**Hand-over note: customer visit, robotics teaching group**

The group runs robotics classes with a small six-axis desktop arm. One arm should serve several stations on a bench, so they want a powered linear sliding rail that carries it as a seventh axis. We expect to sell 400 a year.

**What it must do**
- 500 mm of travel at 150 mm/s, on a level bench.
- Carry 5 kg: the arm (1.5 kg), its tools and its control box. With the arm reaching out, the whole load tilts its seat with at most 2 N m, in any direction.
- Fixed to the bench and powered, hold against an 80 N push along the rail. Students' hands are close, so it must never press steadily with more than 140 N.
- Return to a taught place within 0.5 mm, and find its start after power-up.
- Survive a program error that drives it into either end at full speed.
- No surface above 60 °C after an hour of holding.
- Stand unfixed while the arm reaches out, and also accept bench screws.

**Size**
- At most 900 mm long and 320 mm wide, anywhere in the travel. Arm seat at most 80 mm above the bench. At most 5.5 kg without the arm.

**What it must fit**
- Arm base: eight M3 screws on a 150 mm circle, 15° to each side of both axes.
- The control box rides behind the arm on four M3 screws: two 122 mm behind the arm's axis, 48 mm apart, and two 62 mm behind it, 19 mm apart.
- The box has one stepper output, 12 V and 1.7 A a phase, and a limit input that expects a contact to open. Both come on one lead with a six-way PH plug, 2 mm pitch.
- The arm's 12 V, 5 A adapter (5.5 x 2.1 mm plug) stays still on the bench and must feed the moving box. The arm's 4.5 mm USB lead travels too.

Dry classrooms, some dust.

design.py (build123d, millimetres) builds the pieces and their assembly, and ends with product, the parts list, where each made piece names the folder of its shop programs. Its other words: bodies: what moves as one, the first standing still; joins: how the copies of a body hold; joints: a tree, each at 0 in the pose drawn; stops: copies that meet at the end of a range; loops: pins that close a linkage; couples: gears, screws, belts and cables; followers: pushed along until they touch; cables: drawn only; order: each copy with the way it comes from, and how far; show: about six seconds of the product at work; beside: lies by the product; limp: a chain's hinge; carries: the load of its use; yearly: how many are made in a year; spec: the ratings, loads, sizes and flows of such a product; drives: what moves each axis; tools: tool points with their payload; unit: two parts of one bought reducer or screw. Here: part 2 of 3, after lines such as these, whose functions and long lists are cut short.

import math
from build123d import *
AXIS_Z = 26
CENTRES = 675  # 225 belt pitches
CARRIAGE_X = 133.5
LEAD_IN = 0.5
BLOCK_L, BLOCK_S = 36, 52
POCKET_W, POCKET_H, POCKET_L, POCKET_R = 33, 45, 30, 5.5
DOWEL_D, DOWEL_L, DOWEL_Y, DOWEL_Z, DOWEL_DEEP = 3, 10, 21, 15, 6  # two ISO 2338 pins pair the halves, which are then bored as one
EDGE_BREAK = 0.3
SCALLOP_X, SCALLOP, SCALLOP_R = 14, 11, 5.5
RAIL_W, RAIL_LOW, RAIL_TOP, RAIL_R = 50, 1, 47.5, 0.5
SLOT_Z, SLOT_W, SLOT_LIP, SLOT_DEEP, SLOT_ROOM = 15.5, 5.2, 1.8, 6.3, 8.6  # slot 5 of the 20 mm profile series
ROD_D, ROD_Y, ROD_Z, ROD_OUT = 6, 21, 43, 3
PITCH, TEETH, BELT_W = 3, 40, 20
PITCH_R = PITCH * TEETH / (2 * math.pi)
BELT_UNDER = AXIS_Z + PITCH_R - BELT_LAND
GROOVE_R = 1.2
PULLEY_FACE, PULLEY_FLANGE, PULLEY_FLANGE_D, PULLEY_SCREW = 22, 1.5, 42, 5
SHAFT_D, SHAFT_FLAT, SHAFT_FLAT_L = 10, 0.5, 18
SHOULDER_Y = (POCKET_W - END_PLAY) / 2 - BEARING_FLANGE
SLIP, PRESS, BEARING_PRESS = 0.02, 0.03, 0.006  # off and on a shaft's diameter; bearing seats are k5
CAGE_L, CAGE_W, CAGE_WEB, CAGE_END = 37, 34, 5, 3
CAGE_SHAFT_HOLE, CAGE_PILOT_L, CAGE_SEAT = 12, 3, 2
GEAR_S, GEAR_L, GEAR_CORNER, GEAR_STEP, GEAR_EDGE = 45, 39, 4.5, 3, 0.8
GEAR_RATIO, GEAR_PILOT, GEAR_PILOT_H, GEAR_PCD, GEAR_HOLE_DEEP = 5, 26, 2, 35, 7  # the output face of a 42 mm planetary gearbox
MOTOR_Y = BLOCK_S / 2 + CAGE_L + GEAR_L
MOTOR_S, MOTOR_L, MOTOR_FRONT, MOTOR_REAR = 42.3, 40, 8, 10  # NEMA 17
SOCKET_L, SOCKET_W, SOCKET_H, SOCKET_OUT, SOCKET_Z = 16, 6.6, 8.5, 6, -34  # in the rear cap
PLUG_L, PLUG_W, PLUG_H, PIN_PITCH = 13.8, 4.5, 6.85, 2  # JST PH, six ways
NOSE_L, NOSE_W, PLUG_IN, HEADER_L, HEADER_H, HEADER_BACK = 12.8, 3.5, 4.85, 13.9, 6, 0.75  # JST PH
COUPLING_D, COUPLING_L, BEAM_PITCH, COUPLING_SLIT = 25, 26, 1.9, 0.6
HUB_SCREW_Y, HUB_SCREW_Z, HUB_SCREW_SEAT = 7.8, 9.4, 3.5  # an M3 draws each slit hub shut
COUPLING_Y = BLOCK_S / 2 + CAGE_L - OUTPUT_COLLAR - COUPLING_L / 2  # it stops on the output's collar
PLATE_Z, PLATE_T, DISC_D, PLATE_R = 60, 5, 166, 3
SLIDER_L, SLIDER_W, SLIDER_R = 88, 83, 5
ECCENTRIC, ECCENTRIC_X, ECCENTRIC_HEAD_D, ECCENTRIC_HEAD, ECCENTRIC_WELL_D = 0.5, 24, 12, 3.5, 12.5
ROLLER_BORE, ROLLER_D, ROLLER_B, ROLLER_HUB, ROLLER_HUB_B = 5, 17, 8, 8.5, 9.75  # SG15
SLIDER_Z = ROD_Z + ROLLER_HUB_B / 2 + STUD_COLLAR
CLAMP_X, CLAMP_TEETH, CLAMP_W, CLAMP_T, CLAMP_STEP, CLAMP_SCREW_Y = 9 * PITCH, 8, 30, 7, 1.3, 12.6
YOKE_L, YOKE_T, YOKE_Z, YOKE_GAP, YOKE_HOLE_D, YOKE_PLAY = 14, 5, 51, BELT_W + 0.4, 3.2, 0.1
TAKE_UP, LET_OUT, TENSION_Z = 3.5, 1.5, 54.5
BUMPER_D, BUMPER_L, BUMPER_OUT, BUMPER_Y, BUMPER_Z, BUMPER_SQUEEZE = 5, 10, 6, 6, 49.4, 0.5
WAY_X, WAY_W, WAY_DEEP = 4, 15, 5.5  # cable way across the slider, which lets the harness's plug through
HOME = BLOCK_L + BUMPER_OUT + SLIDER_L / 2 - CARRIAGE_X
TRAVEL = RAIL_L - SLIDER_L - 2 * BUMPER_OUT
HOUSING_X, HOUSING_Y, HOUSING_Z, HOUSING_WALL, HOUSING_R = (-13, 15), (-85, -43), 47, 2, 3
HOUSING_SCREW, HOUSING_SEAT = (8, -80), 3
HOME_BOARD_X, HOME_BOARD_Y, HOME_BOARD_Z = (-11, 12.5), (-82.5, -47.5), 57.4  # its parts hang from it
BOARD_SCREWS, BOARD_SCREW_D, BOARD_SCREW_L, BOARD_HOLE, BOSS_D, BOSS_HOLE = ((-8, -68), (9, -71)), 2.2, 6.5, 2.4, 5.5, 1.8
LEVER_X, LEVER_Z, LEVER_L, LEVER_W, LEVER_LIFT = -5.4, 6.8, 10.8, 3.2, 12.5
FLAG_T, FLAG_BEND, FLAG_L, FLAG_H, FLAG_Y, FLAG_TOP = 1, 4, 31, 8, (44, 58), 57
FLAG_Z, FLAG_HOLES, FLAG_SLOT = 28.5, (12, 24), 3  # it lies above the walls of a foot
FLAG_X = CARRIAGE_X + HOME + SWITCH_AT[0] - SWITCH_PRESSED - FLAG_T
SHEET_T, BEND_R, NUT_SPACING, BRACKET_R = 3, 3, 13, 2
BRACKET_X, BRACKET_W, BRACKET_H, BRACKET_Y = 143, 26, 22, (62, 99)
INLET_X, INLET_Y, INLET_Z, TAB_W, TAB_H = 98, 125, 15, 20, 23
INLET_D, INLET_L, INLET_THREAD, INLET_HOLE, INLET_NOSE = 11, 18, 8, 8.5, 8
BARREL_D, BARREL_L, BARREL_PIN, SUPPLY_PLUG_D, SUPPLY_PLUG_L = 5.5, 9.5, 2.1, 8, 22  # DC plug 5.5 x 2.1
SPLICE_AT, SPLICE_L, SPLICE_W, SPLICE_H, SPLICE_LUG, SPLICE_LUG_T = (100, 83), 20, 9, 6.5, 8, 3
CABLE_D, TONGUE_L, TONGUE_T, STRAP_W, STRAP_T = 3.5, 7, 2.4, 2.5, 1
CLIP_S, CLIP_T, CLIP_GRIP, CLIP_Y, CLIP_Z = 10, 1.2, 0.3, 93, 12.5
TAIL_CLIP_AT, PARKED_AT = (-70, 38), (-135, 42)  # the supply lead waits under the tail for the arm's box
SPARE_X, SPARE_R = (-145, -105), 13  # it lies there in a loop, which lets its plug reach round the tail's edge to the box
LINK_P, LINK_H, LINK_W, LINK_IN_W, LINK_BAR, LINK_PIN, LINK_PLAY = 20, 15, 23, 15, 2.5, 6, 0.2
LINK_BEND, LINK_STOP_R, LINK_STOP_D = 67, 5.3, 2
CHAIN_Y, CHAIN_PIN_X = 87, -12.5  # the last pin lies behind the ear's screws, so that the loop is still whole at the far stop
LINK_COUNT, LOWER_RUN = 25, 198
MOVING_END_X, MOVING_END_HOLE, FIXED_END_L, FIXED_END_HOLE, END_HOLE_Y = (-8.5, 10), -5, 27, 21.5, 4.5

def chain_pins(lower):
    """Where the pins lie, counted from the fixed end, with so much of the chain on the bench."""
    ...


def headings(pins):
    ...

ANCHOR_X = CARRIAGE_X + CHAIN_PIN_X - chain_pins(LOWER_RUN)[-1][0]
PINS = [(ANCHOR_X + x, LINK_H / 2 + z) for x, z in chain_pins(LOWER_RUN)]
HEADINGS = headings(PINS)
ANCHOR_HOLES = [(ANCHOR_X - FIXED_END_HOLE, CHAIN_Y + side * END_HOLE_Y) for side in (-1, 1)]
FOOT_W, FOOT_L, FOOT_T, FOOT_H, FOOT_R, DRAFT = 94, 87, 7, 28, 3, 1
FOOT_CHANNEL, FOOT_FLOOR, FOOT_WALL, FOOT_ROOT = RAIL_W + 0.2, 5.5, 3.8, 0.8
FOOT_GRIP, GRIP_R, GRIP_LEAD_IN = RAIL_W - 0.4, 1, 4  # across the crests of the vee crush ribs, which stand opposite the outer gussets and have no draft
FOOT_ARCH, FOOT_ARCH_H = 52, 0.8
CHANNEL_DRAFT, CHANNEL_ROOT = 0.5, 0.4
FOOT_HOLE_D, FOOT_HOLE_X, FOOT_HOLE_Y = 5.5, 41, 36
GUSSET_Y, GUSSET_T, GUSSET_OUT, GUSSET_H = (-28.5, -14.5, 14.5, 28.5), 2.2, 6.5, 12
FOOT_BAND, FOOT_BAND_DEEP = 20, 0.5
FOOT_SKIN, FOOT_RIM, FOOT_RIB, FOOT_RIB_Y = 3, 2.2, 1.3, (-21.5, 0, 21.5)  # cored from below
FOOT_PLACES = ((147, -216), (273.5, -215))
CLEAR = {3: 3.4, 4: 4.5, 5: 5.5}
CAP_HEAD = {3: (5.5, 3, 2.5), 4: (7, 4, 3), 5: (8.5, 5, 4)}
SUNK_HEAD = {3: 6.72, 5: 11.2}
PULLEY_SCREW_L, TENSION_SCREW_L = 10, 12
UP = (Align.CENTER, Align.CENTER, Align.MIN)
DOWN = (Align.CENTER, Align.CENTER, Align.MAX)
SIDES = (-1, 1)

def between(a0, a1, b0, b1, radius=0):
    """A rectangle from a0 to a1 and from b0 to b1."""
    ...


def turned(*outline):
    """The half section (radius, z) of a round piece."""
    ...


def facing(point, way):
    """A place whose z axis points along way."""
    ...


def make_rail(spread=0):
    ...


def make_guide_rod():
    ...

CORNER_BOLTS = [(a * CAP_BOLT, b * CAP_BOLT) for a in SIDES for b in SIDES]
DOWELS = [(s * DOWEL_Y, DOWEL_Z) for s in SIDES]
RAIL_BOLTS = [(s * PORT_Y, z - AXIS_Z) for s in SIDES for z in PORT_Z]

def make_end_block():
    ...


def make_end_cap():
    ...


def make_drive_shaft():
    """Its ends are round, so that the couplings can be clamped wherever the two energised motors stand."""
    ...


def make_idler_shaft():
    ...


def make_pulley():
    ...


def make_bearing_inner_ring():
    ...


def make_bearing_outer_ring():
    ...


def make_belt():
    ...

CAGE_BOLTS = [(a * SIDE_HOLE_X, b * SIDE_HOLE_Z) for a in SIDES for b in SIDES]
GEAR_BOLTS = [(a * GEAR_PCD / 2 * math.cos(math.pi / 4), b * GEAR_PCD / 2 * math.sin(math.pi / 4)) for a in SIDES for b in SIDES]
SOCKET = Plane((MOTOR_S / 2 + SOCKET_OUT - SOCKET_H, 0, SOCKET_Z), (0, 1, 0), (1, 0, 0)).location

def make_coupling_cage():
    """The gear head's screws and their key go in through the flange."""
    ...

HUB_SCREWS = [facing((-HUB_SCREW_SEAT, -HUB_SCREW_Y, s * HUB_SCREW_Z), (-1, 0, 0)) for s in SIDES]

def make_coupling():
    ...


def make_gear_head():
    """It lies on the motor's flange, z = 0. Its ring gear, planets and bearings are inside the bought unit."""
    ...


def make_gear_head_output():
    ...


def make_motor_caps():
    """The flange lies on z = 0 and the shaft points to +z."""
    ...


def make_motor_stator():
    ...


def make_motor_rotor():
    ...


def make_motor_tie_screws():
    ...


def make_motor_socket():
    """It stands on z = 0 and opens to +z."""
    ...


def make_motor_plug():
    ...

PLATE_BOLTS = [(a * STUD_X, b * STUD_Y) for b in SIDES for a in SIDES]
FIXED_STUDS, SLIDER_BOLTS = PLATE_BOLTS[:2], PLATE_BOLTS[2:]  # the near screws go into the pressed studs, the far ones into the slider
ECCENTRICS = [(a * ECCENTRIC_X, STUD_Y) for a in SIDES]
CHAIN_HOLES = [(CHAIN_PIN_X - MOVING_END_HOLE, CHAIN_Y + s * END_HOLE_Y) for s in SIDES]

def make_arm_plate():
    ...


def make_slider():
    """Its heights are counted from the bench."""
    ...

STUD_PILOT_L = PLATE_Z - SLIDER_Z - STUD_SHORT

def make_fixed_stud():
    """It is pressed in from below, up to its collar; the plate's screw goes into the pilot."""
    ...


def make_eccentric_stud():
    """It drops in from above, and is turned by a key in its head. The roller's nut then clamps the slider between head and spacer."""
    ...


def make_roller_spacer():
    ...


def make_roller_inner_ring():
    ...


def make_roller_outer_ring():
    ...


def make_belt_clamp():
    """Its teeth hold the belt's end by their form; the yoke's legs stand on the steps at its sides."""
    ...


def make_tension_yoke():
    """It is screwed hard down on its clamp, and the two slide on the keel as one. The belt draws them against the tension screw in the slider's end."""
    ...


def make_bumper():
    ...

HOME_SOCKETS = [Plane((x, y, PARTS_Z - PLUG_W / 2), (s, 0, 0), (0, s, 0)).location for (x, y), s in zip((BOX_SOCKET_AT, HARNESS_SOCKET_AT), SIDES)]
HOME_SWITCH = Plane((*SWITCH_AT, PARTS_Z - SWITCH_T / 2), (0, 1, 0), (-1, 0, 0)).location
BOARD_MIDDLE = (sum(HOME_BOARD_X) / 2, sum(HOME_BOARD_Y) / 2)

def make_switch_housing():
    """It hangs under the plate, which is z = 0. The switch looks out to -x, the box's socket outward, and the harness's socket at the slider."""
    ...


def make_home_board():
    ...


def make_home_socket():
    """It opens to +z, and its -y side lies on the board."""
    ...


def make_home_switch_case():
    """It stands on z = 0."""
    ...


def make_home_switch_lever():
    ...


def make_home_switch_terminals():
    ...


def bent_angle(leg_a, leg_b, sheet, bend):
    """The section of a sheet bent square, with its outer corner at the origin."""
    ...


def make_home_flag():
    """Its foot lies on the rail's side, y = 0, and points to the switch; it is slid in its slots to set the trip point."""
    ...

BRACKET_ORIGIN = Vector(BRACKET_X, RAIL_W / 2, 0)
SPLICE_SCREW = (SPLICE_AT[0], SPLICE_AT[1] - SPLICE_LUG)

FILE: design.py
def on_bracket(x, y, z=0):
    return Vector(x, y, z) - BRACKET_ORIGIN


def bracket_outline(start, end):
    """The bracket from above: its stem begins at y = start, and the arm for the inlet ends at y = end."""
    inlet, near, far = on_bracket(INLET_X, 0).X, on_bracket(0, BRACKET_Y[0]).Y, on_bracket(0, BRACKET_Y[1]).Y
    link = on_bracket(ANCHOR_X - LINK_H / 2 - 0.5, 0).X  # the first link lies on the bench
    with BuildSketch() as outline:
        add(between(-BRACKET_W / 2, BRACKET_W / 2, start, near + 8))
        add(between(inlet - TAB_W / 2, link, near, far))
        add(between(inlet - TAB_W / 2, inlet + TAB_W / 2, near, end))
        fillet(outline.vertices(), BRACKET_R)
    return outline.sketch


def make_chain_bracket():
    """Its upright lies on the rail's side, y = 0, and its foot on the bench; the tab at its far end holds the inlet."""
    inlet, corner = on_bracket(INLET_X, INLET_Y, INLET_Z), BEND_R + SHEET_T
    back = inlet.Y + SHEET_T
    with BuildPart() as bracket:
        extrude(bracket_outline(0, back), SHEET_T)
        for y0, y1 in ((0, corner), (back - corner, back)):
            extrude(between(inlet.X - TAB_W, BRACKET_W, y0, y1), SHEET_T, mode=Mode.SUBTRACT)
        extrude(Plane.YZ * bent_angle(2 * corner, BRACKET_H, SHEET_T, BEND_R), BRACKET_W / 2, both=True)
        extrude(Plane((inlet.X, back, 0), (0, -1, 0), (-1, 0, 0)) * bent_angle(2 * corner, TAB_H, SHEET_T, BEND_R), TAB_W / 2, both=True)
        fillet(bracket.edges().filter_by(Axis.Y).filter_by_position(Axis.Z, BRACKET_H, TAB_H), BRACKET_R)
        with Locations(*[facing((s * NUT_SPACING / 2, SHEET_T, SLOT_Z), (0, 1, 0)) for s in SIDES]):
            Hole(CLEAR[4] / 2, SHEET_T)
        with Locations(facing(inlet, (0, -1, 0))):
            Hole(INLET_HOLE / 2, SHEET_T)
        with Locations(*[facing(on_bracket(x, y), (0, 0, -1)) for x, y in ANCHOR_HOLES]):
            CounterSinkHole(CLEAR[3] / 2, SUNK_HEAD[3] / 2, SHEET_T, 90)
        with Locations(on_bracket(*SPLICE_SCREW, SHEET_T)):
            Hole(3 / 2, SHEET_T)
    return bracket.part


def make_supply_inlet():
    """Its shoulder bears on the tab at z = 0, and it opens to +z."""
    with BuildPart() as inlet:
        Cylinder(INLET_D / 2, INLET_L, align=DOWN)
        Cylinder(INLET_THREAD / 2, INLET_NOSE, align=UP)
        chamfer(inlet.edges().group_by(Axis.Z)[0] + inlet.edges().group_by(Axis.Z)[-1], LEAD_IN)
        with BuildSketch(Plane.XY.offset(INLET_NOSE)):
            Circle(BARREL_D / 2 + 0.1)
            Circle(BARREL_PIN / 2 - 0.05, mode=Mode.SUBTRACT)
        extrude(amount=-BARREL_L, mode=Mode.SUBTRACT)
    return inlet.part


def make_supply_plug():
    """The lead enters at z = 0."""
    with BuildPart() as plug:
        Cylinder(SUPPLY_PLUG_D / 2, SUPPLY_PLUG_L, align=UP)
        chamfer(plug.edges().group_by(Axis.Z)[0], 1.5)
        Cylinder(BARREL_D / 2, SUPPLY_PLUG_L + BARREL_L, align=UP)
        with Locations((0, 0, SUPPLY_PLUG_L + BARREL_L)):
            Hole(BARREL_PIN / 2, BARREL_L)
    return plug.part


def make_harness_splice():
    """The moulded Y of the motor harness, with an eye for one screw."""
    with BuildPart() as splice:
        extrude(between(-SPLICE_L / 2, SPLICE_L / 2, -SPLICE_W / 2, SPLICE_W / 2, 0.5), SPLICE_H)
        chamfer(splice.edges().group_by(Axis.Z)[-1], 0.3)
        with BuildSketch():
            with Locations((0, -SPLICE_LUG / 2)):
                SlotCenterToCenter(SPLICE_LUG, SPLICE_LUG, rotation=90)
            with Locations((0, -SPLICE_LUG)):
                Circle(CLEAR[3] / 2, mode=Mode.SUBTRACT)
        extrude(amount=SPLICE_LUG_T)
    return splice.part


def cheek(x0, x1, round_at=(), hollow_at=()):
    """A side plate of the chain. It is round about its own pivots and hollowed round its neighbours', with room to bend."""
    r = LINK_H / 2
    with BuildSketch() as shape:
        add(between(x0, x1, -r, r))
        for x in round_at:
            with Locations((x, 0)):
                Circle(r)
        for x in hollow_at:
            with Locations((x, 0)):
                Circle(r + LINK_PLAY, mode=Mode.SUBTRACT)
                Polygon((-6.5, 4), (6.5, 4), (LINK_P / 4, r), (-LINK_P / 4, r), align=None, mode=Mode.SUBTRACT)
    return shape.sketch


def chain_body(x0, x1, pin=None, eye=None):
    """Both sides of a link: pins on inner cheeks at one end, eyes in outer cheeks at the other, and a lug in an arc that limits the bend."""
    inner, outer = LINK_IN_W / 2, LINK_W / 2
    step, first = (inner + outer) / 2, -90 - LINK_BEND / 2
    pins, eyes = [x for x in (pin,) if x is not None], [x for x in (eye,) if x is not None]
    near, far = (pin if pins else eye - LINK_P / 2), (eye if eyes else pin + LINK_H / 2 + 0.5)
    with BuildPart() as sides:
        extrude(Plane.XZ.offset(step + LINK_PLAY / 2) * cheek(x0, x1, eyes, pins), outer - step - LINK_PLAY / 2)
        extrude(Plane.XZ.offset(inner) * cheek(near, far, pins, eyes), step - inner - LINK_PLAY / 2)
        extrude(Plane.XZ.offset(step - LINK_PLAY / 2) * cheek(near, far, (), pins + eyes), LINK_PLAY)
        for x in pins:
            with Locations(Plane.XZ.offset(inner).location * Pos(x, 0)):
                Cylinder(LINK_PIN / 2, outer - inner - 0.4, align=UP)
                with PolarLocations(LINK_STOP_R, 1, first):
                    Cylinder(LINK_STOP_D / 2, step - inner + 1, align=UP)
        for x in eyes:
            with BuildSketch(Plane.XZ.offset(step)):
                add(stop_arc(x, first))
            extrude(amount=1.1, mode=Mode.SUBTRACT)
            with Locations(Plane.XZ.offset(outer).location * Pos(x, 0)):
                Hole((LINK_PIN + 0.1) / 2, outer - step)
        mirror(about=Plane.XZ)
    return sides.part


def stop_arc(x, first):
    with BuildLine() as arc:
        CenterArc((x, 0), LINK_STOP_R, first, LINK_BEND)
    with BuildSketch() as shape:
        SlotArc(arc.edge(), LINK_STOP_D + 0.04)
    return shape.sketch


def make_chain_link():
    """Its pins lie on the y axis, x points to the moving end and z into the loop."""
    with BuildPart() as link:
        add(chain_body(0, LINK_P, pin=0, eye=LINK_P))
        with Locations((LINK_P / 2, 0, LINK_H / 2)):
            Box(LINK_P / 2, LINK_IN_W, LINK_BAR, align=DOWN)
        with Locations((6.5, 0, -LINK_H / 2)):
            Box(7.5, LINK_IN_W, LINK_BAR, align=UP)
            with GridLocations(4.5, LINK_IN_W + 1, 2, 2):
                Box(1.4, 1.6, 1, align=UP, mode=Mode.SUBTRACT)  # the outer bar's latches
    return link.part


# Where each end's tie tongue leaves its floor, pointing away from the chain
FIXED_TONGUE = Location((-FIXED_END_L, 0, SHEET_T + LINK_BAR - LINK_H / 2), (0, 0, 180))
MOVING_TONGUE = Pos(MOVING_END_X[1], 0, LINK_BAR - LINK_H / 2)


def tongue():
    with BuildSketch() as shape:
        add(between(-2, TONGUE_L, -CABLE_D, CABLE_D))
        add(between(TONGUE_L - 1.5, TONGUE_L, -CABLE_D - STRAP_T, CABLE_D + STRAP_T))
    return shape.sketch


def make_chain_fixed_end():
    floor, tail = SHEET_T - LINK_H / 2, -LINK_H / 2 - 0.5
    with BuildPart() as end:
        add(chain_body(-FIXED_END_L, 0, eye=0))
        extrude(Plane.XY.offset(floor) * between(-FIXED_END_L, tail, -LINK_W / 2, LINK_W / 2), -SHEET_T, mode=Mode.SUBTRACT)
        extrude(Plane.XY.offset(floor) * between(-FIXED_END_L, tail, -LINK_W / 2, LINK_W / 2), LINK_BAR)
        extrude(FIXED_TONGUE * tongue(), TONGUE_T / 2, both=True)
        with Locations(*[(-FIXED_END_HOLE, s * END_HOLE_Y) for s in SIDES]):
            Hole(CLEAR[3] / 2)
    return end.part


def make_chain_moving_end():
    """Its floor reaches forward over the pin, between the cheeks of the last link."""
    (nose, tail), floor = MOVING_END_X, Plane.XY.offset(-LINK_H / 2)
    with BuildPart() as end:
        add(chain_body(0, tail, pin=0))
        extrude(floor * between(LINK_H / 2 + 0.5, tail, -LINK_W / 2, LINK_W / 2), LINK_BAR)
        extrude(floor * between(LINK_BAR, tail, -LINK_IN_W / 2, LINK_IN_W / 2), LINK_BAR)
        extrude(floor * between(nose, tail, LINK_PLAY - LINK_IN_W / 2, LINK_IN_W / 2 - LINK_PLAY), LINK_BAR)
        extrude(MOVING_TONGUE * tongue(), TONGUE_T / 2, both=True)
        with Locations(*[(MOVING_END_HOLE, s * END_HOLE_Y) for s in SIDES]):
            Hole(CLEAR[3] / 2)
    return end.part


def make_cable_tie():
    """Drawn tight round a tongue on the x axis and the two cables that lie on it."""
    half, low, high = CABLE_D, -TONGUE_T / 2, TONGUE_T / 2 + CABLE_D
    with BuildPart() as strap:
        with BuildSketch(Plane.YZ) as loop:
            add(between(-half - STRAP_T, half + STRAP_T, low - STRAP_T, high + STRAP_T, STRAP_T))
            add(between(-half, half, low, high), mode=Mode.SUBTRACT)
            fillet(loop.vertices().filter_by(lambda v: abs(v.Y - high) < 0.01 and abs(v.X) < half + 0.01), CABLE_D / 2 - 0.1)
        extrude(amount=STRAP_W / 2, both=True)
        with Locations((0, half, high - 2)):
            Box(4.7, 3.6, 5, align=(Align.CENTER, Align.MIN, Align.CENTER))  # the head
    return strap.part


def clip_for(d, bore, mouth):
    """Its pad sticks on z = 0, and what it holds, of diameter d, runs along x."""
    with BuildPart() as clip:
        extrude(between(-CLIP_S / 2, CLIP_S / 2, -CLIP_S / 2, CLIP_S / 2, 1), CLIP_T)
        with BuildSketch(Plane.YZ):
            with Locations((0, CLIP_T + d / 2)):
                Circle(d / 2 + 1)
                Circle(bore / 2, mode=Mode.SUBTRACT)
                if mouth:
                    Rectangle(mouth, d, align=(Align.CENTER, Align.MIN), mode=Mode.SUBTRACT)
        extrude(amount=CLIP_S / 3, both=True)
    return clip.part


def make_cable_clip():
    """Drawn latched, squeezing the cable's sheath."""
    return clip_for(CABLE_D, CABLE_D - CLIP_GRIP, 0)


def make_plug_clip():
    return clip_for(SUPPLY_PLUG_D, SUPPLY_PLUG_D - PRESS, SUPPLY_PLUG_D - 1)


# ---------------------------------------------------------------- feet

def foot_pocket(x0, x1, y0, y1, depth):
    with BuildPart() as pocket:
        extrude(between(x0, x1, y0, y1, 1.5), depth, taper=DRAFT)
        fillet(pocket.edges().group_by(Axis.Z)[-1], FOOT_ROOT)
    return pocket.part


def foot_arch(length):
    """The underside is relieved beneath the channel."""
    with BuildPart() as arch:
        with BuildSketch(Plane.XZ):
            Trapezoid(FOOT_ARCH, FOOT_ARCH_H, 45, align=(Align.CENTER, Align.MIN))
        extrude(amount=length / 2, both=True)
    return arch.part


def make_foot():
    lean, top = math.tan(math.radians(DRAFT)), Plane.XY.offset(FOOT_T)
    inner, outer, half = FOOT_CHANNEL / 2, FOOT_CHANNEL / 2 + FOOT_WALL, FOOT_L / 2 - FOOT_T * lean
    holes = [(a * FOOT_HOLE_X, b * FOOT_HOLE_Y) for a in SIDES for b in SIDES]
    with BuildPart() as foot:
        extrude(between(-FOOT_W / 2, FOOT_W / 2, -FOOT_L / 2, FOOT_L / 2, FOOT_R), FOOT_T, taper=DRAFT)
        extrude(top * between(-outer, outer, -half, half), FOOT_H - FOOT_T, taper=DRAFT)
        fillet(foot.edges().group_by(Axis.Z)[-1].filter_by(Axis.X), 2)
        fillet(foot.edges().filter_by(Axis.Y).filter_by_position(Axis.Z, FOOT_T - 0.1, FOOT_T + 0.1).filter_by_position(Axis.X, -outer - 1, outer + 1), FOOT_ROOT)
        with BuildSketch(Plane.XZ) as channel:
            mouth, above = inner + FOOT_H * math.tan(math.radians(CHANNEL_DRAFT)), FOOT_FLOOR + FOOT_H
            Polygon((-inner, FOOT_FLOOR), (inner, FOOT_FLOOR), (mouth, above), (-mouth, above), align=None)
            fillet(channel.vertices(), CHANNEL_ROOT)
        extrude(amount=FOOT_L, both=True, mode=Mode.SUBTRACT)
        for s in SIDES:
            for y in GUSSET_Y:
                with BuildSketch(top):
                    add(between(s * (outer - 1), s * (outer + GUSSET_OUT), y - GUSSET_T / 2, y + GUSSET_T / 2))
                with BuildSketch(top.offset(GUSSET_H)):
                    add(between(s * (outer - 1), s * (outer - 0.5), y - GUSSET_T / 2 + GUSSET_H * lean, y + GUSSET_T / 2 - GUSSET_H * lean))
                loft(ruled=True)
        for x, y in [(a * (FOOT_GRIP / 2 + GRIP_R), b * max(GUSSET_Y)) for a in SIDES for b in SIDES]:
            for z, r in ((FOOT_FLOOR, GRIP_R), (FOOT_H - GRIP_LEAD_IN - 2, GRIP_R), (FOOT_H - 2, GRIP_R / 3)):
                with BuildSketch(Plane((x, y, z))):
                    RegularPolygon(r, 4)
            loft(ruled=True)
        add(foot_arch(FOOT_L), mode=Mode.SUBTRACT)
        with Locations((0, 0, FOOT_FLOOR)):
            Box(FOOT_BAND, FOOT_L, FOOT_BAND_DEEP, align=DOWN, mode=Mode.SUBTRACT)
        rib_x, edge_x, edge_y = inner + FOOT_WALL / 2, FOOT_W / 2 - FOOT_RIM + FOOT_RIB / 2, FOOT_L / 2 - FOOT_RIM + FOOT_RIB / 2
        ys = (-edge_y, *FOOT_RIB_Y, edge_y)
        for x0, x1, face in ((-edge_x, -rib_x, FOOT_T), (-rib_x, rib_x, FOOT_FLOOR), (rib_x, edge_x, FOOT_T)):
            for y0, y1 in zip(ys, ys[1:]):
                add(foot_pocket(x0 + FOOT_RIB / 2, x1 - FOOT_RIB / 2, y0 + FOOT_RIB / 2, y1 - FOOT_RIB / 2, face - FOOT_SKIN), mode=Mode.SUBTRACT)
        with Locations(*holes):
            Cone(FOOT_HOLE_D / 2 + 1.8, FOOT_HOLE_D / 2 + 1.8 + FOOT_SKIN * 2 * lean, FOOT_T - 1, align=UP)
            Cone(FOOT_HOLE_D / 2, FOOT_HOLE_D / 2 + FOOT_T * lean, FOOT_T, align=UP, mode=Mode.SUBTRACT)
    return foot.part


# ---------------------------------------------------------------- fasteners

def key_socket(z, key):
    with BuildSketch(Plane.XY.offset(z)) as shape:
        RegularPolygon(key / 2, 6, major_radius=False)
    return shape.sketch


def shank(d, length):
    return [(0, -length), (0.38 * d, -length), (d / 2, 0.12 * d - length)]


def cap_screw(d, length):
    """ISO 4762"""
    head, high, key = CAP_HEAD[d]
    with BuildPart() as screw:
        revolve(turned(*shank(d, length), (d / 2, 0), (head / 2, 0), (head / 2, 0.9 * high), (head / 2 - 0.1 * high, high), (0, high)), Axis.Z)
        extrude(key_socket(high, key), -0.55 * high, mode=Mode.SUBTRACT)
    return screw.part


def button_screw(d, length):
    """ISO 7380"""
    head, high, key = 1.9 * d, 0.55 * d, {3: 2, 4: 2.5}[d]
    with BuildPart() as screw:
        with BuildSketch(Plane.XZ):
            with BuildLine():
                Polyline((0.4 * d, high), (0, high), *shank(d, length), (d / 2, 0), (head / 2, 0), (head / 2, 0.15 * high))
                RadiusArc((head / 2, 0.15 * high), (0.4 * d, high), -1.2 * d)
            make_face()
        revolve(axis=Axis.Z)
        extrude(key_socket(high, key), -0.6 * high, mode=Mode.SUBTRACT)
    return screw.part


def sunk_screw(d, length):
    """ISO 10642"""
    head, key = SUNK_HEAD[d], {3: 2, 5: 3}[d]
    with BuildPart() as screw:
        revolve(turned(*shank(d, length), (d / 2, (d - head) / 2), (head / 2, 0), (0, 0)), Axis.Z)
        extrude(key_socket(0, key), -0.4 * d, mode=Mode.SUBTRACT)
    return screw.part


def tapping_screw(d, length):
    """Pan head, for plastics"""
    head, high = 1.9 * d, 0.83 * d
    with BuildPart() as screw:
        revolve(turned((0, -length), (0.1 * d, -length), (d / 2, 0.8 * d - length), (d / 2, 0), (head / 2, 0), (head / 2, 0.6 * high), (head / 3, high), (0, high)), Axis.Z)
        with Locations((0, 0, high)):
            Box(d, d / 4, high, mode=Mode.SUBTRACT)
            Box(d / 4, d, high, mode=Mode.SUBTRACT)
    return screw.part


def make_dowel():
    """ISO 2338"""
    with BuildPart() as dowel:
        Cylinder(DOWEL_D / 2, DOWEL_L, align=UP)
        chamfer(dowel.edges().filter_by(GeomType.CIRCLE), EDGE_BREAK)
    return dowel.part


def set_screw(length):
    """ISO 4026, M4"""
    with BuildPart() as screw:
        revolve(turned(*shank(4, length), (2, 0), (0, 0)), Axis.Z)
        extrude(key_socket(0, 2), -2.3, mode=Mode.SUBTRACT)
    return screw.part


def hex_nut(d, flats, high):
    with BuildPart() as nut:
        extrude(key_socket(0, flats), high)
        revolve(turned((d / 2, 0), (flats / 2, 0), (0.6 * flats, 0.06 * flats), (0.6 * flats, high - 0.06 * flats), (flats / 2, high), (d / 2, high)), Axis.Z, mode=Mode.INTERSECT)
    return nut.part


def make_slot_nut():
    """Slot 5, M4. Its shoulders bear on the slot's lips at z = 0."""
    half = [(2.7, -3.7), (4, -2.4), (4, 0), (2.4, 0), (2.4, 0.8)]
    with BuildPart() as nut:
        with BuildSketch(Plane.YZ.offset(-4)):
            Polygon(*half, *[(-y, z) for y, z in half[::-1]], align=None)
        extrude(amount=11.5)
        with Locations((5.9, 0, -3.5)):
            Sphere(1)  # the sprung ball
        Hole(4 / 2)
    return nut.part


# ---------------------------------------------------------------- places

TURN = Rot(0, 0, 180)
DRIVE, IDLER = Pos(0, 0, AXIS_Z), Pos(CENTRES, 0, AXIS_Z)
OUTWARD = (Rot(90, 0, 0), Rot(-90, 0, 0))  # z toward the near and the far side
BLOCKS, CAPS = (DRIVE, IDLER * TURN), (DRIVE * TURN, IDLER)
DRIVE_SIDES = [DRIVE * way for way in OUTWARD]
BEARINGS = [end * way * Pos(0, 0, SHOULDER_Y) for end in (DRIVE, IDLER) for way in OUTWARD]
PULLEYS = [end * OUTWARD[0] for end in (DRIVE, IDLER)]
CAGES = [side * Pos(0, 0, BLOCK_S / 2) for side in DRIVE_SIDES]
COUPLINGS = [side * Pos(0, 0, COUPLING_Y) for side in DRIVE_SIDES]
ROTORS = [side * Pos(0, 0, MOTOR_Y) * Rot(180, 0, 0) for side in DRIVE_SIDES]
MOTORS = [ROTORS[0] * TURN, ROTORS[1]]
SOCKETS = [motor * SOCKET for motor in MOTORS]
CARRIAGE = Pos(CARRIAGE_X, 0, 0)
CARRIAGE_ENDS = (CARRIAGE * TURN, CARRIAGE)
PLUGS = [socket * Pos(0, 0, SOCKET_H - PLUG_IN) for socket in SOCKETS] + [CARRIAGE * HOME_SOCKETS[1] * Pos(0, 0, HEADER_H - PLUG_IN)]
ROLLERS = [(CARRIAGE_X + x, y, ROD_Z) for x, y in FIXED_STUDS] + [(CARRIAGE_X + x + ECCENTRIC, y, ROD_Z) for x, y in ECCENTRICS]
SWITCH = CARRIAGE * HOME_SWITCH
BRACKET_SCREWS = [BRACKET_X + s * NUT_SPACING / 2 for s in SIDES]
INLET = facing((INLET_X, INLET_Y, INLET_Z), (0, 1, 0))
PARKED = CARRIAGE * facing((*PARKED_AT, PLATE_Z - CLIP_T - SUPPLY_PLUG_D / 2), (1, 0, 0))
LINKS = [Location((x, CHAIN_Y, z), (0, -a, 0)) for (x, z), a in zip(PINS, HEADINGS + [180])]
TONGUES = (LINKS[0] * FIXED_TONGUE, LINKS[-1] * MOVING_TONGUE)
# On the near and the far gear head, on the drive cap, and under the tail
CLIPS = [Plane((x, y, CLIP_Z), (0, 1, 0), (math.copysign(1, x), 0, 0)).location for x, y in ((-GEAR_S / 2, -CLIP_Y), (GEAR_S / 2, CLIP_Y), (-BLOCK_L, 0))]
CLIPS += [CARRIAGE * Location((*TAIL_CLIP_AT, PLATE_Z), (180, 0, 0))]
NUT_H = {3: 2.4, 5: 2.5, 8: 4}


def on_flat(flat, z, length):
    """A set screw that comes from -x and bears so far from the axis."""
    return facing((-flat - length, 0, z), (-1, 0, 0))


if __name__ == "__main__":
    rod, block, cap, pulley, link, foot = make_guide_rod(), make_end_block(), make_end_cap(), make_pulley(), make_chain_link(), make_foot()
    inner_ring, outer_ring = make_bearing_inner_ring(), make_bearing_outer_ring()
    cage, coupling, gear_head, output, dowel = make_coupling_cage(), make_coupling(), make_gear_head(), make_gear_head_output(), make_dowel()
    caps, stator, rotor, ties, socket = make_motor_caps(), make_motor_stator(), make_motor_rotor(), make_motor_tie_screws(), make_motor_socket()
    eccentric, stud, spacer, hub, roller = make_eccentric_stud(), make_fixed_stud(), make_roller_spacer(), make_roller_inner_ring(), make_roller_outer_ring()
    clamp, yoke, bumper, slot_nut = make_belt_clamp(), make_tension_yoke(), make_bumper(), make_slot_nut()
    m5x20, m5x25, m4x10, m3x8, m3x10, m3x14, m3x18 = (cap_screw(*size) for size in ((5, 20), (5, 25), (4, 10), (3, 8), (3, 10), (3, 14), (3, 18)))
    pulley_grub, tension_grub = set_screw(PULLEY_SCREW_L), set_screw(TENSION_SCREW_L)
    bracket_screw, button_m3, board_screw = button_screw(4, 8), button_screw(3, 6), tapping_screw(BOARD_SCREW_D, BOARD_SCREW_L)
    plate_screw, anchor_screw, roller_nut, anchor_nut = sunk_screw(5, 12), sunk_screw(3, 8), hex_nut(5, 8, NUT_H[5]), hex_nut(3, 5.5, NUT_H[3])
    strap, clip, plug, header = make_cable_tie(), make_cable_clip(), make_motor_plug(), make_home_socket()
    assembly = Compound(children=[
        Pos(BLOCK_L, 0, 0) * make_rail(),  # Rail-1
        *[facing((BLOCK_L - ROD_OUT, s * ROD_Y, ROD_Z), (1, 0, 0)) * rod for s in SIDES],  # Guide rod
        *[place * block for place in BLOCKS],  # End block
        *[place * facing((POCKET_L, y, z), (-1, 0, 0)) * m5x20 for place in BLOCKS for y, z in RAIL_BOLTS],  # Rail screw
        *[place * facing((DOWEL_DEEP - 1, y, z), (-1, 0, 0)) * dowel for place in BLOCKS for y, z in DOWELS],  # Dowel
        *[place * cap for place in CAPS],  # End cap
        *[place * facing((SCALLOP_X, y, z), (1, 0, 0)) * m5x25 for place in CAPS for y, z in CORNER_BOLTS],  # Cap screw
        PULLEYS[0] * make_drive_shaft(),  # Drive shaft-1
        PULLEYS[1] * make_idler_shaft(),  # Idler shaft-1
        *[place * pulley for place in PULLEYS],  # Pulley
        *[place * on_flat(SHAFT_D / 2 - SHAFT_FLAT, s * PULLEY_SCREW, PULLEY_SCREW_L) * pulley_grub for place in PULLEYS for s in SIDES],  # Pulley set screw
        *[place * inner_ring for place in BEARINGS],  # Bearing inner ring
        *[place * outer_ring for place in BEARINGS],  # Bearing outer ring
        PULLEYS[0] * make_belt(),  # Belt-1
        *[place * cage for place in CAGES],  # Coupling cage
        *[place * Pos(x, y, CAGE_SEAT) * m4x10 for place in CAGES for x, y in CAGE_BOLTS],  # Cage screw
        *[place * coupling for place in COUPLINGS],  # Coupling
        *[place * screw * m3x10 for place in COUPLINGS for screw in HUB_SCREWS],  # Coupling screw

        *[place * facing((x, y, CAGE_L - CAGE_END), (0, 0, -1)) * m3x8 for place in CAGES for x, y in GEAR_BOLTS],  # Motor screw
        *[place * gear_head for place in MOTORS],  # Gear head
        *[place * output for place in ROTORS],  # Gear head output
        *[place * caps for place in MOTORS],  # Motor caps
        *[place * stator for place in MOTORS],  # Motor stator
        *[place * ties for place in MOTORS],  # Motor tie screws
        *[place * rotor for place in ROTORS],  # Motor rotor
        *[place * socket for place in SOCKETS],  # Motor socket
        *[place * plug for place in PLUGS],  # Motor plug
        CARRIAGE * make_slider(),  # Slider-1
        *[CARRIAGE * Pos(x, y, SLIDER_Z) * stud for x, y in FIXED_STUDS],  # Fixed stud
        *[CARRIAGE * Pos(x, y, SLIDER_Z) * eccentric for x, y in ECCENTRICS],  # Eccentric stud
        *[Pos(x, y, SLIDER_Z) * spacer for x, y, z in ROLLERS[2:]],  # Roller spacer
        *[Pos(*at) * hub for at in ROLLERS],  # Roller inner ring
        *[Pos(*at) * roller for at in ROLLERS],  # Roller outer ring
        *[Pos(x, y, z - ROLLER_HUB_B / 2 - NUT_H[5]) * roller_nut for x, y, z in ROLLERS],  # Roller nut
        *[end * Pos(CLAMP_X, 0, BELT_UNDER) * clamp for end in CARRIAGE_ENDS],  # Belt clamp
        *[end * Pos(CLAMP_X, 0, YOKE_Z) * yoke for end in CARRIAGE_ENDS],  # Tension yoke
        *[end * Pos(CLAMP_X, s * CLAMP_SCREW_Y, YOKE_Z + YOKE_T) * m3x18 for end in CARRIAGE_ENDS for s in SIDES],  # Clamp screw
        *[end * facing((CLAMP_X + YOKE_L / 2 + TENSION_SCREW_L, 0, TENSION_Z), (1, 0, 0)) * tension_grub for end in CARRIAGE_ENDS],  # Tension screw
        *[end * facing((SLIDER_L / 2 + BUMPER_OUT, s * BUMPER_Y, BUMPER_Z), (1, 0, 0)) * bumper for end in CARRIAGE_ENDS for s in SIDES],  # Bumper
        CARRIAGE * Pos(0, 0, PLATE_Z) * make_arm_plate(),  # Arm plate-1
        *[CARRIAGE * Pos(x, y, PLATE_Z + PLATE_T) * plate_screw for x, y in PLATE_BOLTS],  # Plate screw
        CARRIAGE * Pos(0, 0, PLATE_Z) * make_switch_housing(),  # Switch housing-1
        CARRIAGE * facing((*HOUSING_SCREW, HOUSING_Z + HOUSING_SEAT), (0, 0, -1)) * m3x14,  # Housing screw-1
        CARRIAGE * Location((*BOARD_MIDDLE, HOME_BOARD_Z), (180, 0, 0)) * make_home_board(),  # Home board-1
        *[CARRIAGE * Pos(x, y, HOME_BOARD_Z) * board_screw for x, y in BOARD_SCREWS],  # Board screw
        *[CARRIAGE * place * header for place in HOME_SOCKETS],  # Home socket
        SWITCH * make_home_switch_case(),  # Home switch case-1
        SWITCH * make_home_switch_lever(),  # Home switch lever-1
        SWITCH * make_home_switch_terminals(),  # Home switch terminals-1
        Pos(FLAG_X, -RAIL_W / 2, FLAG_Z) * make_home_flag(),  # Home flag-1
        *[facing((FLAG_X + x, -RAIL_W / 2 - FLAG_T, FLAG_Z), (0, -1, 0)) * button_m3 for x in FLAG_HOLES],  # Flag screw
        Pos(BRACKET_ORIGIN) * make_chain_bracket(),  # Chain bracket-1
        *[Plane((x, RAIL_W / 2 - SLOT_LIP, SLOT_Z), (1, 0, 0), (0, 1, 0)).location * slot_nut for x in BRACKET_SCREWS],  # Slot nut
        *[facing((x, RAIL_W / 2 + SHEET_T, SLOT_Z), (0, 1, 0)) * bracket_screw for x in BRACKET_SCREWS],  # Bracket screw
        LINKS[0] * make_chain_fixed_end(),  # Chain fixed end-1
        *[place * link for place in LINKS[:-1]],  # Chain link
        LINKS[-1] * make_chain_moving_end(),  # Chain moving end-1
        *[facing((x, y, 0), (0, 0, -1)) * anchor_screw for x, y in ANCHOR_HOLES],  # Anchor screw
        *[Pos(x, y, SHEET_T + LINK_BAR) * anchor_nut for x, y in ANCHOR_HOLES],  # Anchor nut
        *[CARRIAGE * facing((x, y, PLATE_Z - LINK_BAR), (0, 0, -1)) * button_m3 for x, y in CHAIN_HOLES],  # Chain screw
        Pos(*SPLICE_AT, SHEET_T) * make_harness_splice(),  # Harness splice-1
        Pos(*SPLICE_SCREW, SHEET_T + SPLICE_LUG_T) * button_m3,  # Splice screw-1
        INLET * make_supply_inlet(),  # Supply inlet-1
        INLET * Pos(0, 0, SHEET_T) * hex_nut(INLET_THREAD, 13, NUT_H[INLET_THREAD]),  # Inlet nut-1
        PARKED * make_supply_plug(),  # Supply plug-1
        CARRIAGE * Location((PARKED_AT[0] + SUPPLY_PLUG_L / 2, PARKED_AT[1], PLATE_Z), (180, 0, 0)) * make_plug_clip(),  # Plug clip-1
        *[place * Pos(3, 0, 0) * strap for place in TONGUES],  # Cable tie
        *[place * clip for place in CLIPS],  # Cable clip
        *[Pos(x, y, 0) * foot for x, y in FOOT_PLACES],  # Foot
    ])


# ---------------------------------------------------------------- product

def copies(name, *numbers):
    return [f"{name}-{n}" for n in numbers]


def all_of(name, count):
    return copies(name, *range(1, count + 1))


def put(what, way=None, travel=None, **more):
    step = {"put": [what] if isinstance(what, str) else what, **more}
    return step | ({"from": way, "travel": travel} if way else {})


def made(folder, material, finish, **more):
    return {"folder": folder, "material": material, "finish": finish, **more}


def unit(name, material, finish, grams, **more):
    return {"bought": name, "material": material, "finish": finish, "grams": grams, **more}


def tapped(d, start, end, male=False):
    return {"male": male, "d": d, "pitch": {3: 0.5, 4: 0.7, 5: 0.8, 8: 0.75}[d], "from": start, "to": end}


BLACK, ALUMINIUM, STAINLESS = "#2f3134 anodised aluminium", "aluminium 6061-T6", "stainless steel 303"
MOTOR = "NEMA 17 stepper motor 0.42 N m, 1.7 A, with planetary gearbox 5:1 and JST PH socket"
BEARING = "flanged ball bearing F698ZZ, 8 x 19 x 6"
ROLLER = "grooved track roller bearing SG15, 5 x 17 x 8, for a 6 mm rod"
CHAIN = "drag chain 10 x 15, R18, 20 mm pitch, with end links"
MICROSWITCH = "hinge lever limit switch D2F-L, 12.8 x 5.8 x 6.5, 3 A, right-angle PCB pins"
X, Y, Z = [1, 0, 0], [0, 1, 0], [0, 0, 1]
NX, NY, NZ = [-1, 0, 0], [0, -1, 0], [0, 0, -1]
MOTOR_PARTS = ("Motor caps", "Motor stator", "Motor tie screws", "Motor rotor", "Motor socket", "Gear head", "Gear head output")
SWITCH_PARTS = ["Home switch case-1", "Home switch lever-1", "Home switch terminals-1"]


def shaft_steps(n, shaft):
    return {"group": f"pulley {n}", "steps": [
        put(shaft), put(f"Pulley-{n}", NY, 60), put(copies("Pulley set screw", 2 * n - 1, 2 * n), NX, 20),
        put([f"Bearing inner ring-{2 * n - 1}", f"Bearing outer ring-{2 * n - 1}"], NY, 30), put([f"Bearing inner ring-{2 * n}", f"Bearing outer ring-{2 * n}"], Y, 30)]}


def motor_steps(n, out, back):
    """Geared motor, coupling and cage are built aside. The cage's screws come in from the sides, and their key passes along the gear head."""
    lifted = [14 * v for v in out]
    return [{"group": f"motor {n}", "steps": [
                put([f"{name}-{n}" for name in MOTOR_PARTS]), put(f"Coupling-{n}", back, 20), put(f"Coupling screw-{2 * n}", NX, 20),
                put(f"Coupling cage-{n}", back, 40), put(copies("Motor screw", *range(4 * n - 3, 4 * n + 1)), back, 50)]},
            put(f"@motor {n}", out, 30),
            put(copies("Cage screw", 4 * n - 3, 4 * n - 2), path=[lifted, [-20, 0, 0]]), put(copies("Cage screw", 4 * n - 1, 4 * n), path=[lifted, [20, 0, 0]])]


def through_chain(side):
    """The way of a cable through the chain, from the tongue of its moving end to that of its fixed end. It lies on one side of the middle."""
    y = CHAIN_Y + side * CABLE_D / 2

    def on_tongue(end, x, lift=0):
        place = (TONGUES[end] * Pos(x, 0, (TONGUE_T + CABLE_D) / 2 + lift)).position
        return [place.X, y, place.Z]

    def in_link(k):
        a = math.radians(HEADINGS[k])
        return [f"link {k + 1}", [PINS[k][0] + LINK_P / 2 * math.cos(a), y, PINS[k][1] + LINK_P / 2 * math.sin(a)], [-math.cos(a), 0, -math.sin(a)]]
    return [["carriage", on_tongue(1, TONGUE_L - 1), X], ["carriage", on_tongue(1, -2), X], *[in_link(k) for k in reversed(range(LINK_COUNT))],
            ["frame", on_tongue(0, FIXED_END_HOLE - FIXED_END_L, 1.3), NX], ["frame", on_tongue(0, TONGUE_L - 1), NX]]


def bends(angles):
    return [after - now for now, after in zip(angles, angles[1:] + [180])]


def in_clip(k, way, body="frame"):
    """A cable's way into a clip and out of it."""
    middle = (CLIPS[k] * Pos(0, 0, CLIP_T + CABLE_D / 2)).position
    return [[body, list(middle + Vector(way) * (s * CLIP_S / 3)), way] for s in SIDES]


def at_plug(k):
    """Where the cores of a lead leave a plug."""
    return list((PLUGS[k] * Pos(0, 0, PLUG_H)).position)


def at_splice(end, side=0):
    return ["frame", [SPLICE_AT[0] + end * SPLICE_L / 2, SPLICE_AT[1] + side * SPLICE_W / 4, SHEET_T + SPLICE_H / 2], NX]


def rolling(start, end):
    """The chain's pins, step by step, while its lower run goes from one length to another."""
    count = round(abs(end - start) / 9)
    return [chain_pins(start + (end - start) * k / count) for k in range(1, count + 1)]


def run(shapes, speed=150):
    steps, before = [], 0
    for pins in shapes:
        carriage = ANCHOR_X + pins[-1][0] - PINS[-1][0]
        links = {f"link {n}": round(now - drawn, 3) for n, (now, drawn) in enumerate(zip(bends(headings(pins)), bends(HEADINGS)), 1)}
        steps.append({"move": {"carriage": round(carriage, 3), **links}, "seconds": round(abs(carriage - before) / speed, 3), "steady": True})
        before = carriage
    return steps


AT_HOME, AT_END = LOWER_RUN + HOME / 2 + 0.2, LOWER_RUN + (HOME + TRAVEL) / 2 - 0.5  # lengths of the chain's lower run
SHOW = rolling(LOWER_RUN, AT_HOME) + rolling(AT_HOME, AT_END) + rolling(AT_END, LOWER_RUN)
WAY_Z = PLATE_Z - WAY_DEEP + CABLE_D / 2 + 0.2
SOCKET_Y = MOTOR_Y - SOCKET_Z
PLUG_X = MOTOR_S / 2 + SOCKET_OUT - PLUG_IN + PLUG_H

product = {
    "name": "Sliding rail for a desktop robot arm",
    "yearly": 400,
    "pieces": {
        "Rail": made("rail", "aluminium 6063-T6", "#a8935a anodised aluminium", set=True),
        "Guide rod": made("guide_rod", "hardened shaft steel", "chrome"),
        "End block": made("end_block", ALUMINIUM, BLACK),
        "End cap": made("end_cap", ALUMINIUM, BLACK),
        "Drive shaft": made("drive_shaft", STAINLESS, "stainless steel"),
        "Idler shaft": made("idler_shaft", STAINLESS, "stainless steel"),
        "Coupling cage": made("coupling_cage", ALUMINIUM, BLACK),
        "Slider": made("slider", ALUMINIUM, BLACK),
        "Fixed stud": made("fixed_stud", STAINLESS, "stainless steel", threads=[tapped(5, [0, 0, STUD_PILOT_L], [0, 0, STUD_PILOT_L - 8])]),
        "Eccentric stud": made("eccentric_stud", STAINLESS, "stainless steel"),
        "Belt clamp": made("belt_clamp", "aluminium 6063-T6", "aluminium"),
        "Tension yoke": made("tension_yoke", ALUMINIUM, "aluminium"),
        "Bumper": made("bumper", "rubber NBR", "black rubber"),
        "Arm plate": made("arm_plate", ALUMINIUM, "#484c52 anodised aluminium"),
        "Switch housing": made("switch_housing", "PA12", "#2f3134 plastic"),
        "Home board": made("home_board", "FR4", "green plastic"),
        "Home flag": made("home_flag", "stainless spring steel 301", "blackened steel"),
        "Chain bracket": made("chain_bracket", "aluminium 5052-H32", BLACK),
        "Foot": made("foot", "ABS", "#26292b plastic"),
        "Pulley": unit("timing pulley HTD 3M, 40 teeth, 20 mm belt, bore 10, hubless", "aluminium 6061", "aluminium", 66,
                       threads=[tapped(4, [-SHAFT_D / 2, 0, s * PULLEY_SCREW], [GROOVE_R - PITCH_R, 0, s * PULLEY_SCREW]) for s in SIDES]),
        "Belt": unit("timing belt round-tooth 3 mm, 20 wide, by the metre", "rubber", "black rubber", 63, flexible=True, inside="#d8d8d2 plastic"),
        "Bearing inner ring": unit(BEARING, "bearing steel", "steel", 2.5),
        "Bearing outer ring": unit(BEARING, "bearing steel", "steel", 6),
        "Roller inner ring": unit(ROLLER, "bearing steel", "steel", 2.7),
        "Roller outer ring": unit(ROLLER, "bearing steel", "steel", 7),
        "Roller spacer": unit("precision spacer washer 5.1 x 13 x 2, ground", "steel", "steel", 1.8),
        "Coupling": unit("slit beam coupling 25 x 26 with clamp hubs, bores 8 and 8, 3 N m", "aluminium 7075", "aluminium", 26,
                         threads=[tapped(3, [COUPLING_SLIT, -HUB_SCREW_Y, s * HUB_SCREW_Z], [9, -HUB_SCREW_Y, s * HUB_SCREW_Z]) for s in SIDES]),
        "Gear head": unit(MOTOR, "aluminium", BLACK, 175, threads=[tapped(3, [x, y, GEAR_L], [x, y, GEAR_L - GEAR_HOLE_DEEP]) for x, y in GEAR_BOLTS]),
        "Gear head output": unit(MOTOR, "steel", "ground steel", 55),
        "Motor caps": unit(MOTOR, "die-cast aluminium", "#2b2b2d paint", 60),
        "Motor stator": unit(MOTOR, "laminated steel", "#252527 paint", 145),
        "Motor rotor": unit(MOTOR, "steel", "ground steel", 68),
        "Motor tie screws": unit(MOTOR, "steel", "zinc steel", 10),
        "Motor socket": unit(MOTOR, "PA6", "white plastic", 0.6),
        "Motor plug": unit("crimp plug for JST PH, 6 ways, keyed, 2 A", "PA6", "#1f9a5c plastic", 0.4),
        "Harness splice": unit("moulded Y splice of the motor harness, with four crimp terminals and a screw eye", "PVC", "black plastic", 2),
        "Supply inlet": unit("DC socket 5.5 x 2.1, panel inlet for 12 V 5 A, moulded on its lead", "PVC", "black plastic", 5,
                             threads=[tapped(INLET_THREAD, [0, 0, 0], [0, 0, INLET_NOSE], male=True)]),
        "Supply plug": unit("DC plug 5.5 x 2.1, 12 V 5 A, moulded on its lead", "PVC", "black plastic", 3),
        "Home socket": unit("JST PH socket S6B-PH-K, side entry, inlet for 12 V 2 A", "PA6", "white plastic", 0.4),
        "Home switch case": unit(MICROSWITCH, "pbt", "black plastic", 0.45),
        "Home switch lever": unit(MICROSWITCH, "stainless steel 301", "stainless steel", 0.1),
        "Home switch terminals": unit(MICROSWITCH, "brass", "silver-plated", 0.07),
        "Chain link": unit(CHAIN, "PA6-GF30", "#202123 plastic", 3.4),
        "Chain fixed end": unit(CHAIN, "PA6-GF30", "#202123 plastic", 3.6),
        "Chain moving end": unit(CHAIN, "PA6-GF30", "#202123 plastic", 3),
        "Cable tie": unit("cable tie 2.5 x 100, cut off at the head", "PA6", "black plastic", 0.1),
        "Cable clip": unit("self-adhesive locking cable clamp 10 x 10, for 3.5 mm", "PA6", "black plastic", 0.2),
        "Plug clip": unit("self-adhesive clip 10 x 10, for 8 mm", "PA6", "black plastic", 0.3),
        "Slot nut": unit("T-slot nut for profile, slot 5, M4, drop-in with ball, steel", "mild steel", "zinc steel", 2.4, threads=[tapped(4, [0, 0, 0.8], [0, 0, -3.7])]),
        "Rail screw": {"bought": "ISO4762 M5x20"},
        "Cap screw": {"bought": "ISO4762 M5x25", "finish": "stainless steel"},
        "Cage screw": {"bought": "ISO4762 M4x10", "finish": "blackened steel"},
        "Motor screw": {"bought": "ISO4762 M3x8", "finish": "blackened steel"},
        "Coupling screw": {"bought": "ISO4762 M3x10", "finish": "blackened steel"},
        "Board screw": {"bought": "TAPPING 2.2x6.5"},
        "Dowel": {"bought": "ISO2338 3x10"},
        "Housing screw": {"bought": "ISO4762 M3x14"},
        "Clamp screw": {"bought": "ISO4762 M3x18"},
        "Plate screw": {"bought": "ISO10642 M5x12", "finish": "blackened steel"},
        "Anchor screw": {"bought": "ISO10642 M3x8"},
        "Bracket screw": {"bought": "ISO7380 M4x8", "finish": "blackened steel"},
        **{name: {"bought": "ISO7380 M3x6", "finish": "blackened steel"} for name in ("Flag screw", "Chain screw", "Splice screw")},
        "Pulley set screw": {"bought": "ISO4026 M4x10"},
        "Tension screw": {"bought": "ISO4026 M4x12 with nylon locking patch"},
        "Inlet nut": {"bought": "ISO4035 M8x0.75"},
        "Roller nut": {"bought": "ISO4035 M5", "finish": "blackened steel"},
        "Anchor nut": {"bought": "ISO4032 M3"},
    },
    "bodies": {
        "frame": ["Rail-1"],
        "carriage": ["Slider-1", "Arm plate-1", "Switch housing-1", "Housing screw-1", "Home board-1", "Home switch case-1", "Home switch terminals-1", "Motor plug-3",
                     "Chain moving end-1", "Cable tie-2", "Cable clip-4", "Plug clip-1", "Supply plug-1",
                     *[c for name in ("Eccentric stud", "Fixed stud", "Roller spacer", "Belt clamp", "Tension yoke", "Tension screw", "Chain screw", "Home socket", "Board screw") for c in all_of(name, 2)],
                     *[c for name in ("Roller inner ring", "Roller nut", "Clamp screw", "Plate screw", "Bumper") for c in all_of(name, 4)]],
        "drive": ["Drive shaft-1", "Pulley-1", *all_of("Coupling screw", 4),
                  *[c for name in ("Pulley set screw", "Bearing inner ring", "Coupling", "Gear head output") for c in all_of(name, 2)]],
        **{f"rotor {n}": [f"Motor rotor-{n}"] for n in (1, 2)},
        "idler": ["Idler shaft-1", "Pulley-2", *copies("Pulley set screw", 3, 4), *copies("Bearing inner ring", 3, 4)],
        "switch lever": ["Home switch lever-1"],
        **{f"roller {n}": [f"Roller outer ring-{n}"] for n in range(1, 5)},
        **{f"link {n}": [f"Chain link-{n}"] for n in range(1, LINK_COUNT + 1)},
    },
    # Pulley set screws, roller nuts, plate screws and clamp screws go in with medium thread locker, which is not listed as a join
    "joins": [
        *[[rod, "Rail-1", "crimp"] for rod in all_of("Guide rod", 2)],  # the rail's lips are rolled shut on them
        *[[f"Bearing inner ring-{n}", "Drive shaft-1" if n < 3 else "Idler shaft-1", "press"] for n in range(1, 5)],
        *[[f"Dowel-{n}", f"End block-{(n + 1) // 2}", "press"] for n in range(1, 5)],
        *[[f"Coupling-{n}", shaft, "clamp"] for n in (1, 2) for shaft in ("Drive shaft-1", f"Gear head output-{n}")],
        *[[c, "Slider-1", "press"] for c in all_of("Fixed stud", 2) + all_of("Bumper", 4)],
        # The plugs hold by their contacts and friction lock, and pull out by hand
        *[[f"Motor plug-{n}", socket, "press"] for n, socket in enumerate(("Motor socket-1", "Motor socket-2", "Home socket-2"), 1)],
        *[[c, "Home board-1", "solder"] for c in ("Home socket-1", "Home socket-2", "Home switch terminals-1")],
        ["Cable tie-1", "Chain fixed end-1", "tie"], ["Cable tie-2", "Chain moving end-1", "tie"], ["Plug clip-1", "Supply plug-1", "clamp"],
        *[[f"Cable clip-{n}", face, "glue"] for n, face in enumerate(("Gear head-1", "Gear head-2", "End cap-1", "Arm plate-1"), 1)], ["Plug clip-1", "Arm plate-1", "glue"],
    ],
    "joints": [
        {"name": "carriage", "type": "slide", "on": "frame", "moves": "carriage", "at": [CARRIAGE_X, 0, ROD_Z], "axis": X, "range": [HOME, HOME + TRAVEL]},
        {"name": "drive shaft", "type": "hinge", "on": "frame", "moves": "drive", "at": [0, 0, AXIS_Z], "axis": Y},
        *[{"name": f"rotor {n}", "type": "hinge", "on": "frame", "moves": f"rotor {n}", "at": [0, s * MOTOR_Y, AXIS_Z], "axis": Y} for n, s in enumerate(SIDES, 1)],
        {"name": "idler", "type": "hinge", "on": "frame", "moves": "idler", "at": [CENTRES, 0, AXIS_Z], "axis": Y},
        *[{"name": f"roller {n}", "type": "hinge", "on": "carriage", "moves": f"roller {n}", "at": at, "axis": Z} for n, at in enumerate(ROLLERS, 1)],
        {"name": "switch lever", "type": "hinge", "on": "carriage", "moves": "switch lever", "at": list((SWITCH * Pos(LEVER_X, 0, LEVER_Z)).position), "axis": NZ, "range": [0, 10.5]},
        *[{"name": f"link {n}", "type": "hinge", "on": f"link {n + 1}" if n < LINK_COUNT else "carriage", "moves": f"link {n}", "at": [PINS[n][0], CHAIN_Y, PINS[n][1]],
           "axis": Y, "range": [-bend, LINK_BEND - bend], "limp": True} for n, bend in reversed(list(enumerate(bends(HEADINGS), 1)))],
    ],
    "loops": [{"between": ["link 1", "frame"], "at": [PINS[0][0], CHAIN_Y, PINS[0][1]], "axis": Y}],
    "stops": [{"joint": "carriage", "at": HOME, "between": ["Bumper-1", "End block-1"]}, {"joint": "carriage", "at": HOME + TRAVEL, "between": ["Bumper-3", "End block-2"]}],
    "couples": [
        *[{"follows": "drive shaft", "drive": "carriage", "ratio": 360 / (PITCH * TEETH), "between": ["Pulley-1", end], "belt": "Belt-1"} for end in all_of("Belt clamp", 2)],
        *[{"follows": f"rotor {n}", "drive": "drive shaft", "ratio": GEAR_RATIO, "between": [f"Motor rotor-{n}", f"Gear head output-{n}"], "unit": True} for n in (1, 2)],
        {"follows": "idler", "drive": "drive shaft", "between": ["Pulley-2", "Pulley-1"], "belt": "Belt-1"},
        *[{"follows": f"roller {n}", "drive": "carriage", "between": [f"Roller outer ring-{n}", f"Guide rod-{(n + 1) // 2}"], "friction": True} for n in range(1, 5)],
    ],
    "followers": [{"joint": "switch lever", "between": ["Home switch lever-1", "Home flag-1"], "toward": -1}],
    # The motors share 1.7 A, so each holds 0.21 N m. Through 5:1 at 90 % and a pitch radius of 19.1 mm the two hold 99 N, and run with half of that.
    # At 150 mm/s they turn at 375 rpm and need 9.5 V; the full load's inertia is 7.6 times that of the rotors. The near one is named for both
    "drives": [{"joint": "carriage", "by": ["Motor stator-1", "Motor rotor-1"], "rated": 49, "peak": 99, "speed": 150, "brake": False}],
    "tools": [{"on": "Arm plate-1", "at": [CARRIAGE_X, 0, PLATE_Z + PLATE_T], "payload_kg": 5}],
    # Supply: the arm's adapter, 12 V 5 A -> Supply inlet on the frame -> supply lead, 2 x 0.5 mm2, through the chain -> Supply plug, which is taken from its clip
    #   and goes into the arm's extension box on the tail. Adapter, box and the box's six-core lead are sold with the arm, whose stop cuts the adapter, and with it the driver.
    # Motors: the box's chopper driver, 12 V, 1.7 A a phase -> Home socket-1 pins 1 to 4 (JST PH, 2 A) -> Home board -> Home socket-2 and Motor plug-3 -> harness,
    #   4 x 0.25 mm2, through the chain -> Harness splice, which puts the motors in parallel -> a lead and a Motor plug to each motor; phase A is reversed in the near one.
    # Home switch: the box's limit input, 5 V, 5 mA -> Home socket-1 pins 5 and 6 -> Home board -> COM and NC. There is no brake, encoder or fan.
    # Every plug passes through the chain's bore, which also has room for the arm's own USB lead.
    "cables": [
        {"d": CABLE_D, "finish": "black rubber", "through": [
            ["carriage", at_plug(2), Y],
            ["carriage", [CARRIAGE_X + WAY_X, -SLIDER_W / 2, WAY_Z], Y],
            ["carriage", [CARRIAGE_X + WAY_X, SLIDER_W / 2, WAY_Z], Y],
            ["carriage", [CARRIAGE_X - 12, CHAIN_Y - 29, WAY_Z - 1], NX],
            ["carriage", [CARRIAGE_X - 28, CHAIN_Y - 28, WAY_Z - 2], NX],
            ["carriage", [CARRIAGE_X - 41, CHAIN_Y - 15, WAY_Z - 3], Y],
            *through_chain(-1), at_splice(1)]},
        {"d": CABLE_D, "finish": "black rubber", "through": [
            at_splice(-1, 1),
            ["frame", [50, CLIP_Y - 22, CLIP_Z - 3], NX],
            *in_clip(1, Y),
            ["frame", [PLUG_X + 2, SOCKET_Y - 18, CLIP_Z - 3], Y],
            ["frame", [PLUG_X + 1, SOCKET_Y, AXIS_Z - 3], Z]]},
        {"d": CABLE_D, "finish": "black rubber", "through": [
            at_splice(-1, -1),
            ["frame", [55, CLIP_Y - 32, CABLE_D / 2], NX],
            ["frame", [GEAR_S / 2, CLIP_Y - 30, CABLE_D / 2], NX], ["frame", [-GEAR_S / 2, CLIP_Y - 30, CABLE_D / 2], NX],
            ["frame", [-BLOCK_L - 3, BLOCK_S / 2, CLIP_Z], NY],
            *in_clip(2, NY),
            ["frame", [-BLOCK_L - 3, -BLOCK_S / 2, CLIP_Z], NY],
            *in_clip(0, NY),
            ["frame", [-PLUG_X - 2, 18 - SOCKET_Y, CLIP_Z - 3], NY],
            ["frame", [-PLUG_X - 1, -SOCKET_Y, AXIS_Z - 3], Z]]},
        {"d": CABLE_D, "finish": "black rubber", "through": [
            ["carriage", list(PARKED.position), NX],
            ["carriage", [CARRIAGE_X + SPARE_X[0], PARKED_AT[1], PARKED.position.Z], NX],
            ["carriage", [CARRIAGE_X + SPARE_X[0] - SPARE_R, PARKED_AT[1] - SPARE_R, WAY_Z], NY],
            *[["carriage", [CARRIAGE_X + x, PARKED_AT[1] - 2 * SPARE_R, WAY_Z], X] for x in SPARE_X],
            *in_clip(3, X, "carriage"),
            ["carriage", [CARRIAGE_X - 48, CHAIN_Y - 22, WAY_Z - 2], Y],
            *through_chain(1),
            ["frame", [INLET_X, INLET_Y - INLET_L, INLET_Z], Y]]},
    ],
    # Each belt end is laid in its clamp in the open channel, and the slider is rolled over it. The inner screw of each coupling is tightened last, with both
    # motors energised, so that they pull together. The belt is tensioned to 120 N from the slider's ends, which a straight key reaches with plate and arm on
    "order": [
        put("Rail-1"), put("Guide rod-1", NY, 15), put("Guide rod-2", Y, 15),
        put("Slot nut-2", NX, 130), put("Slot nut-1", NX, 130),
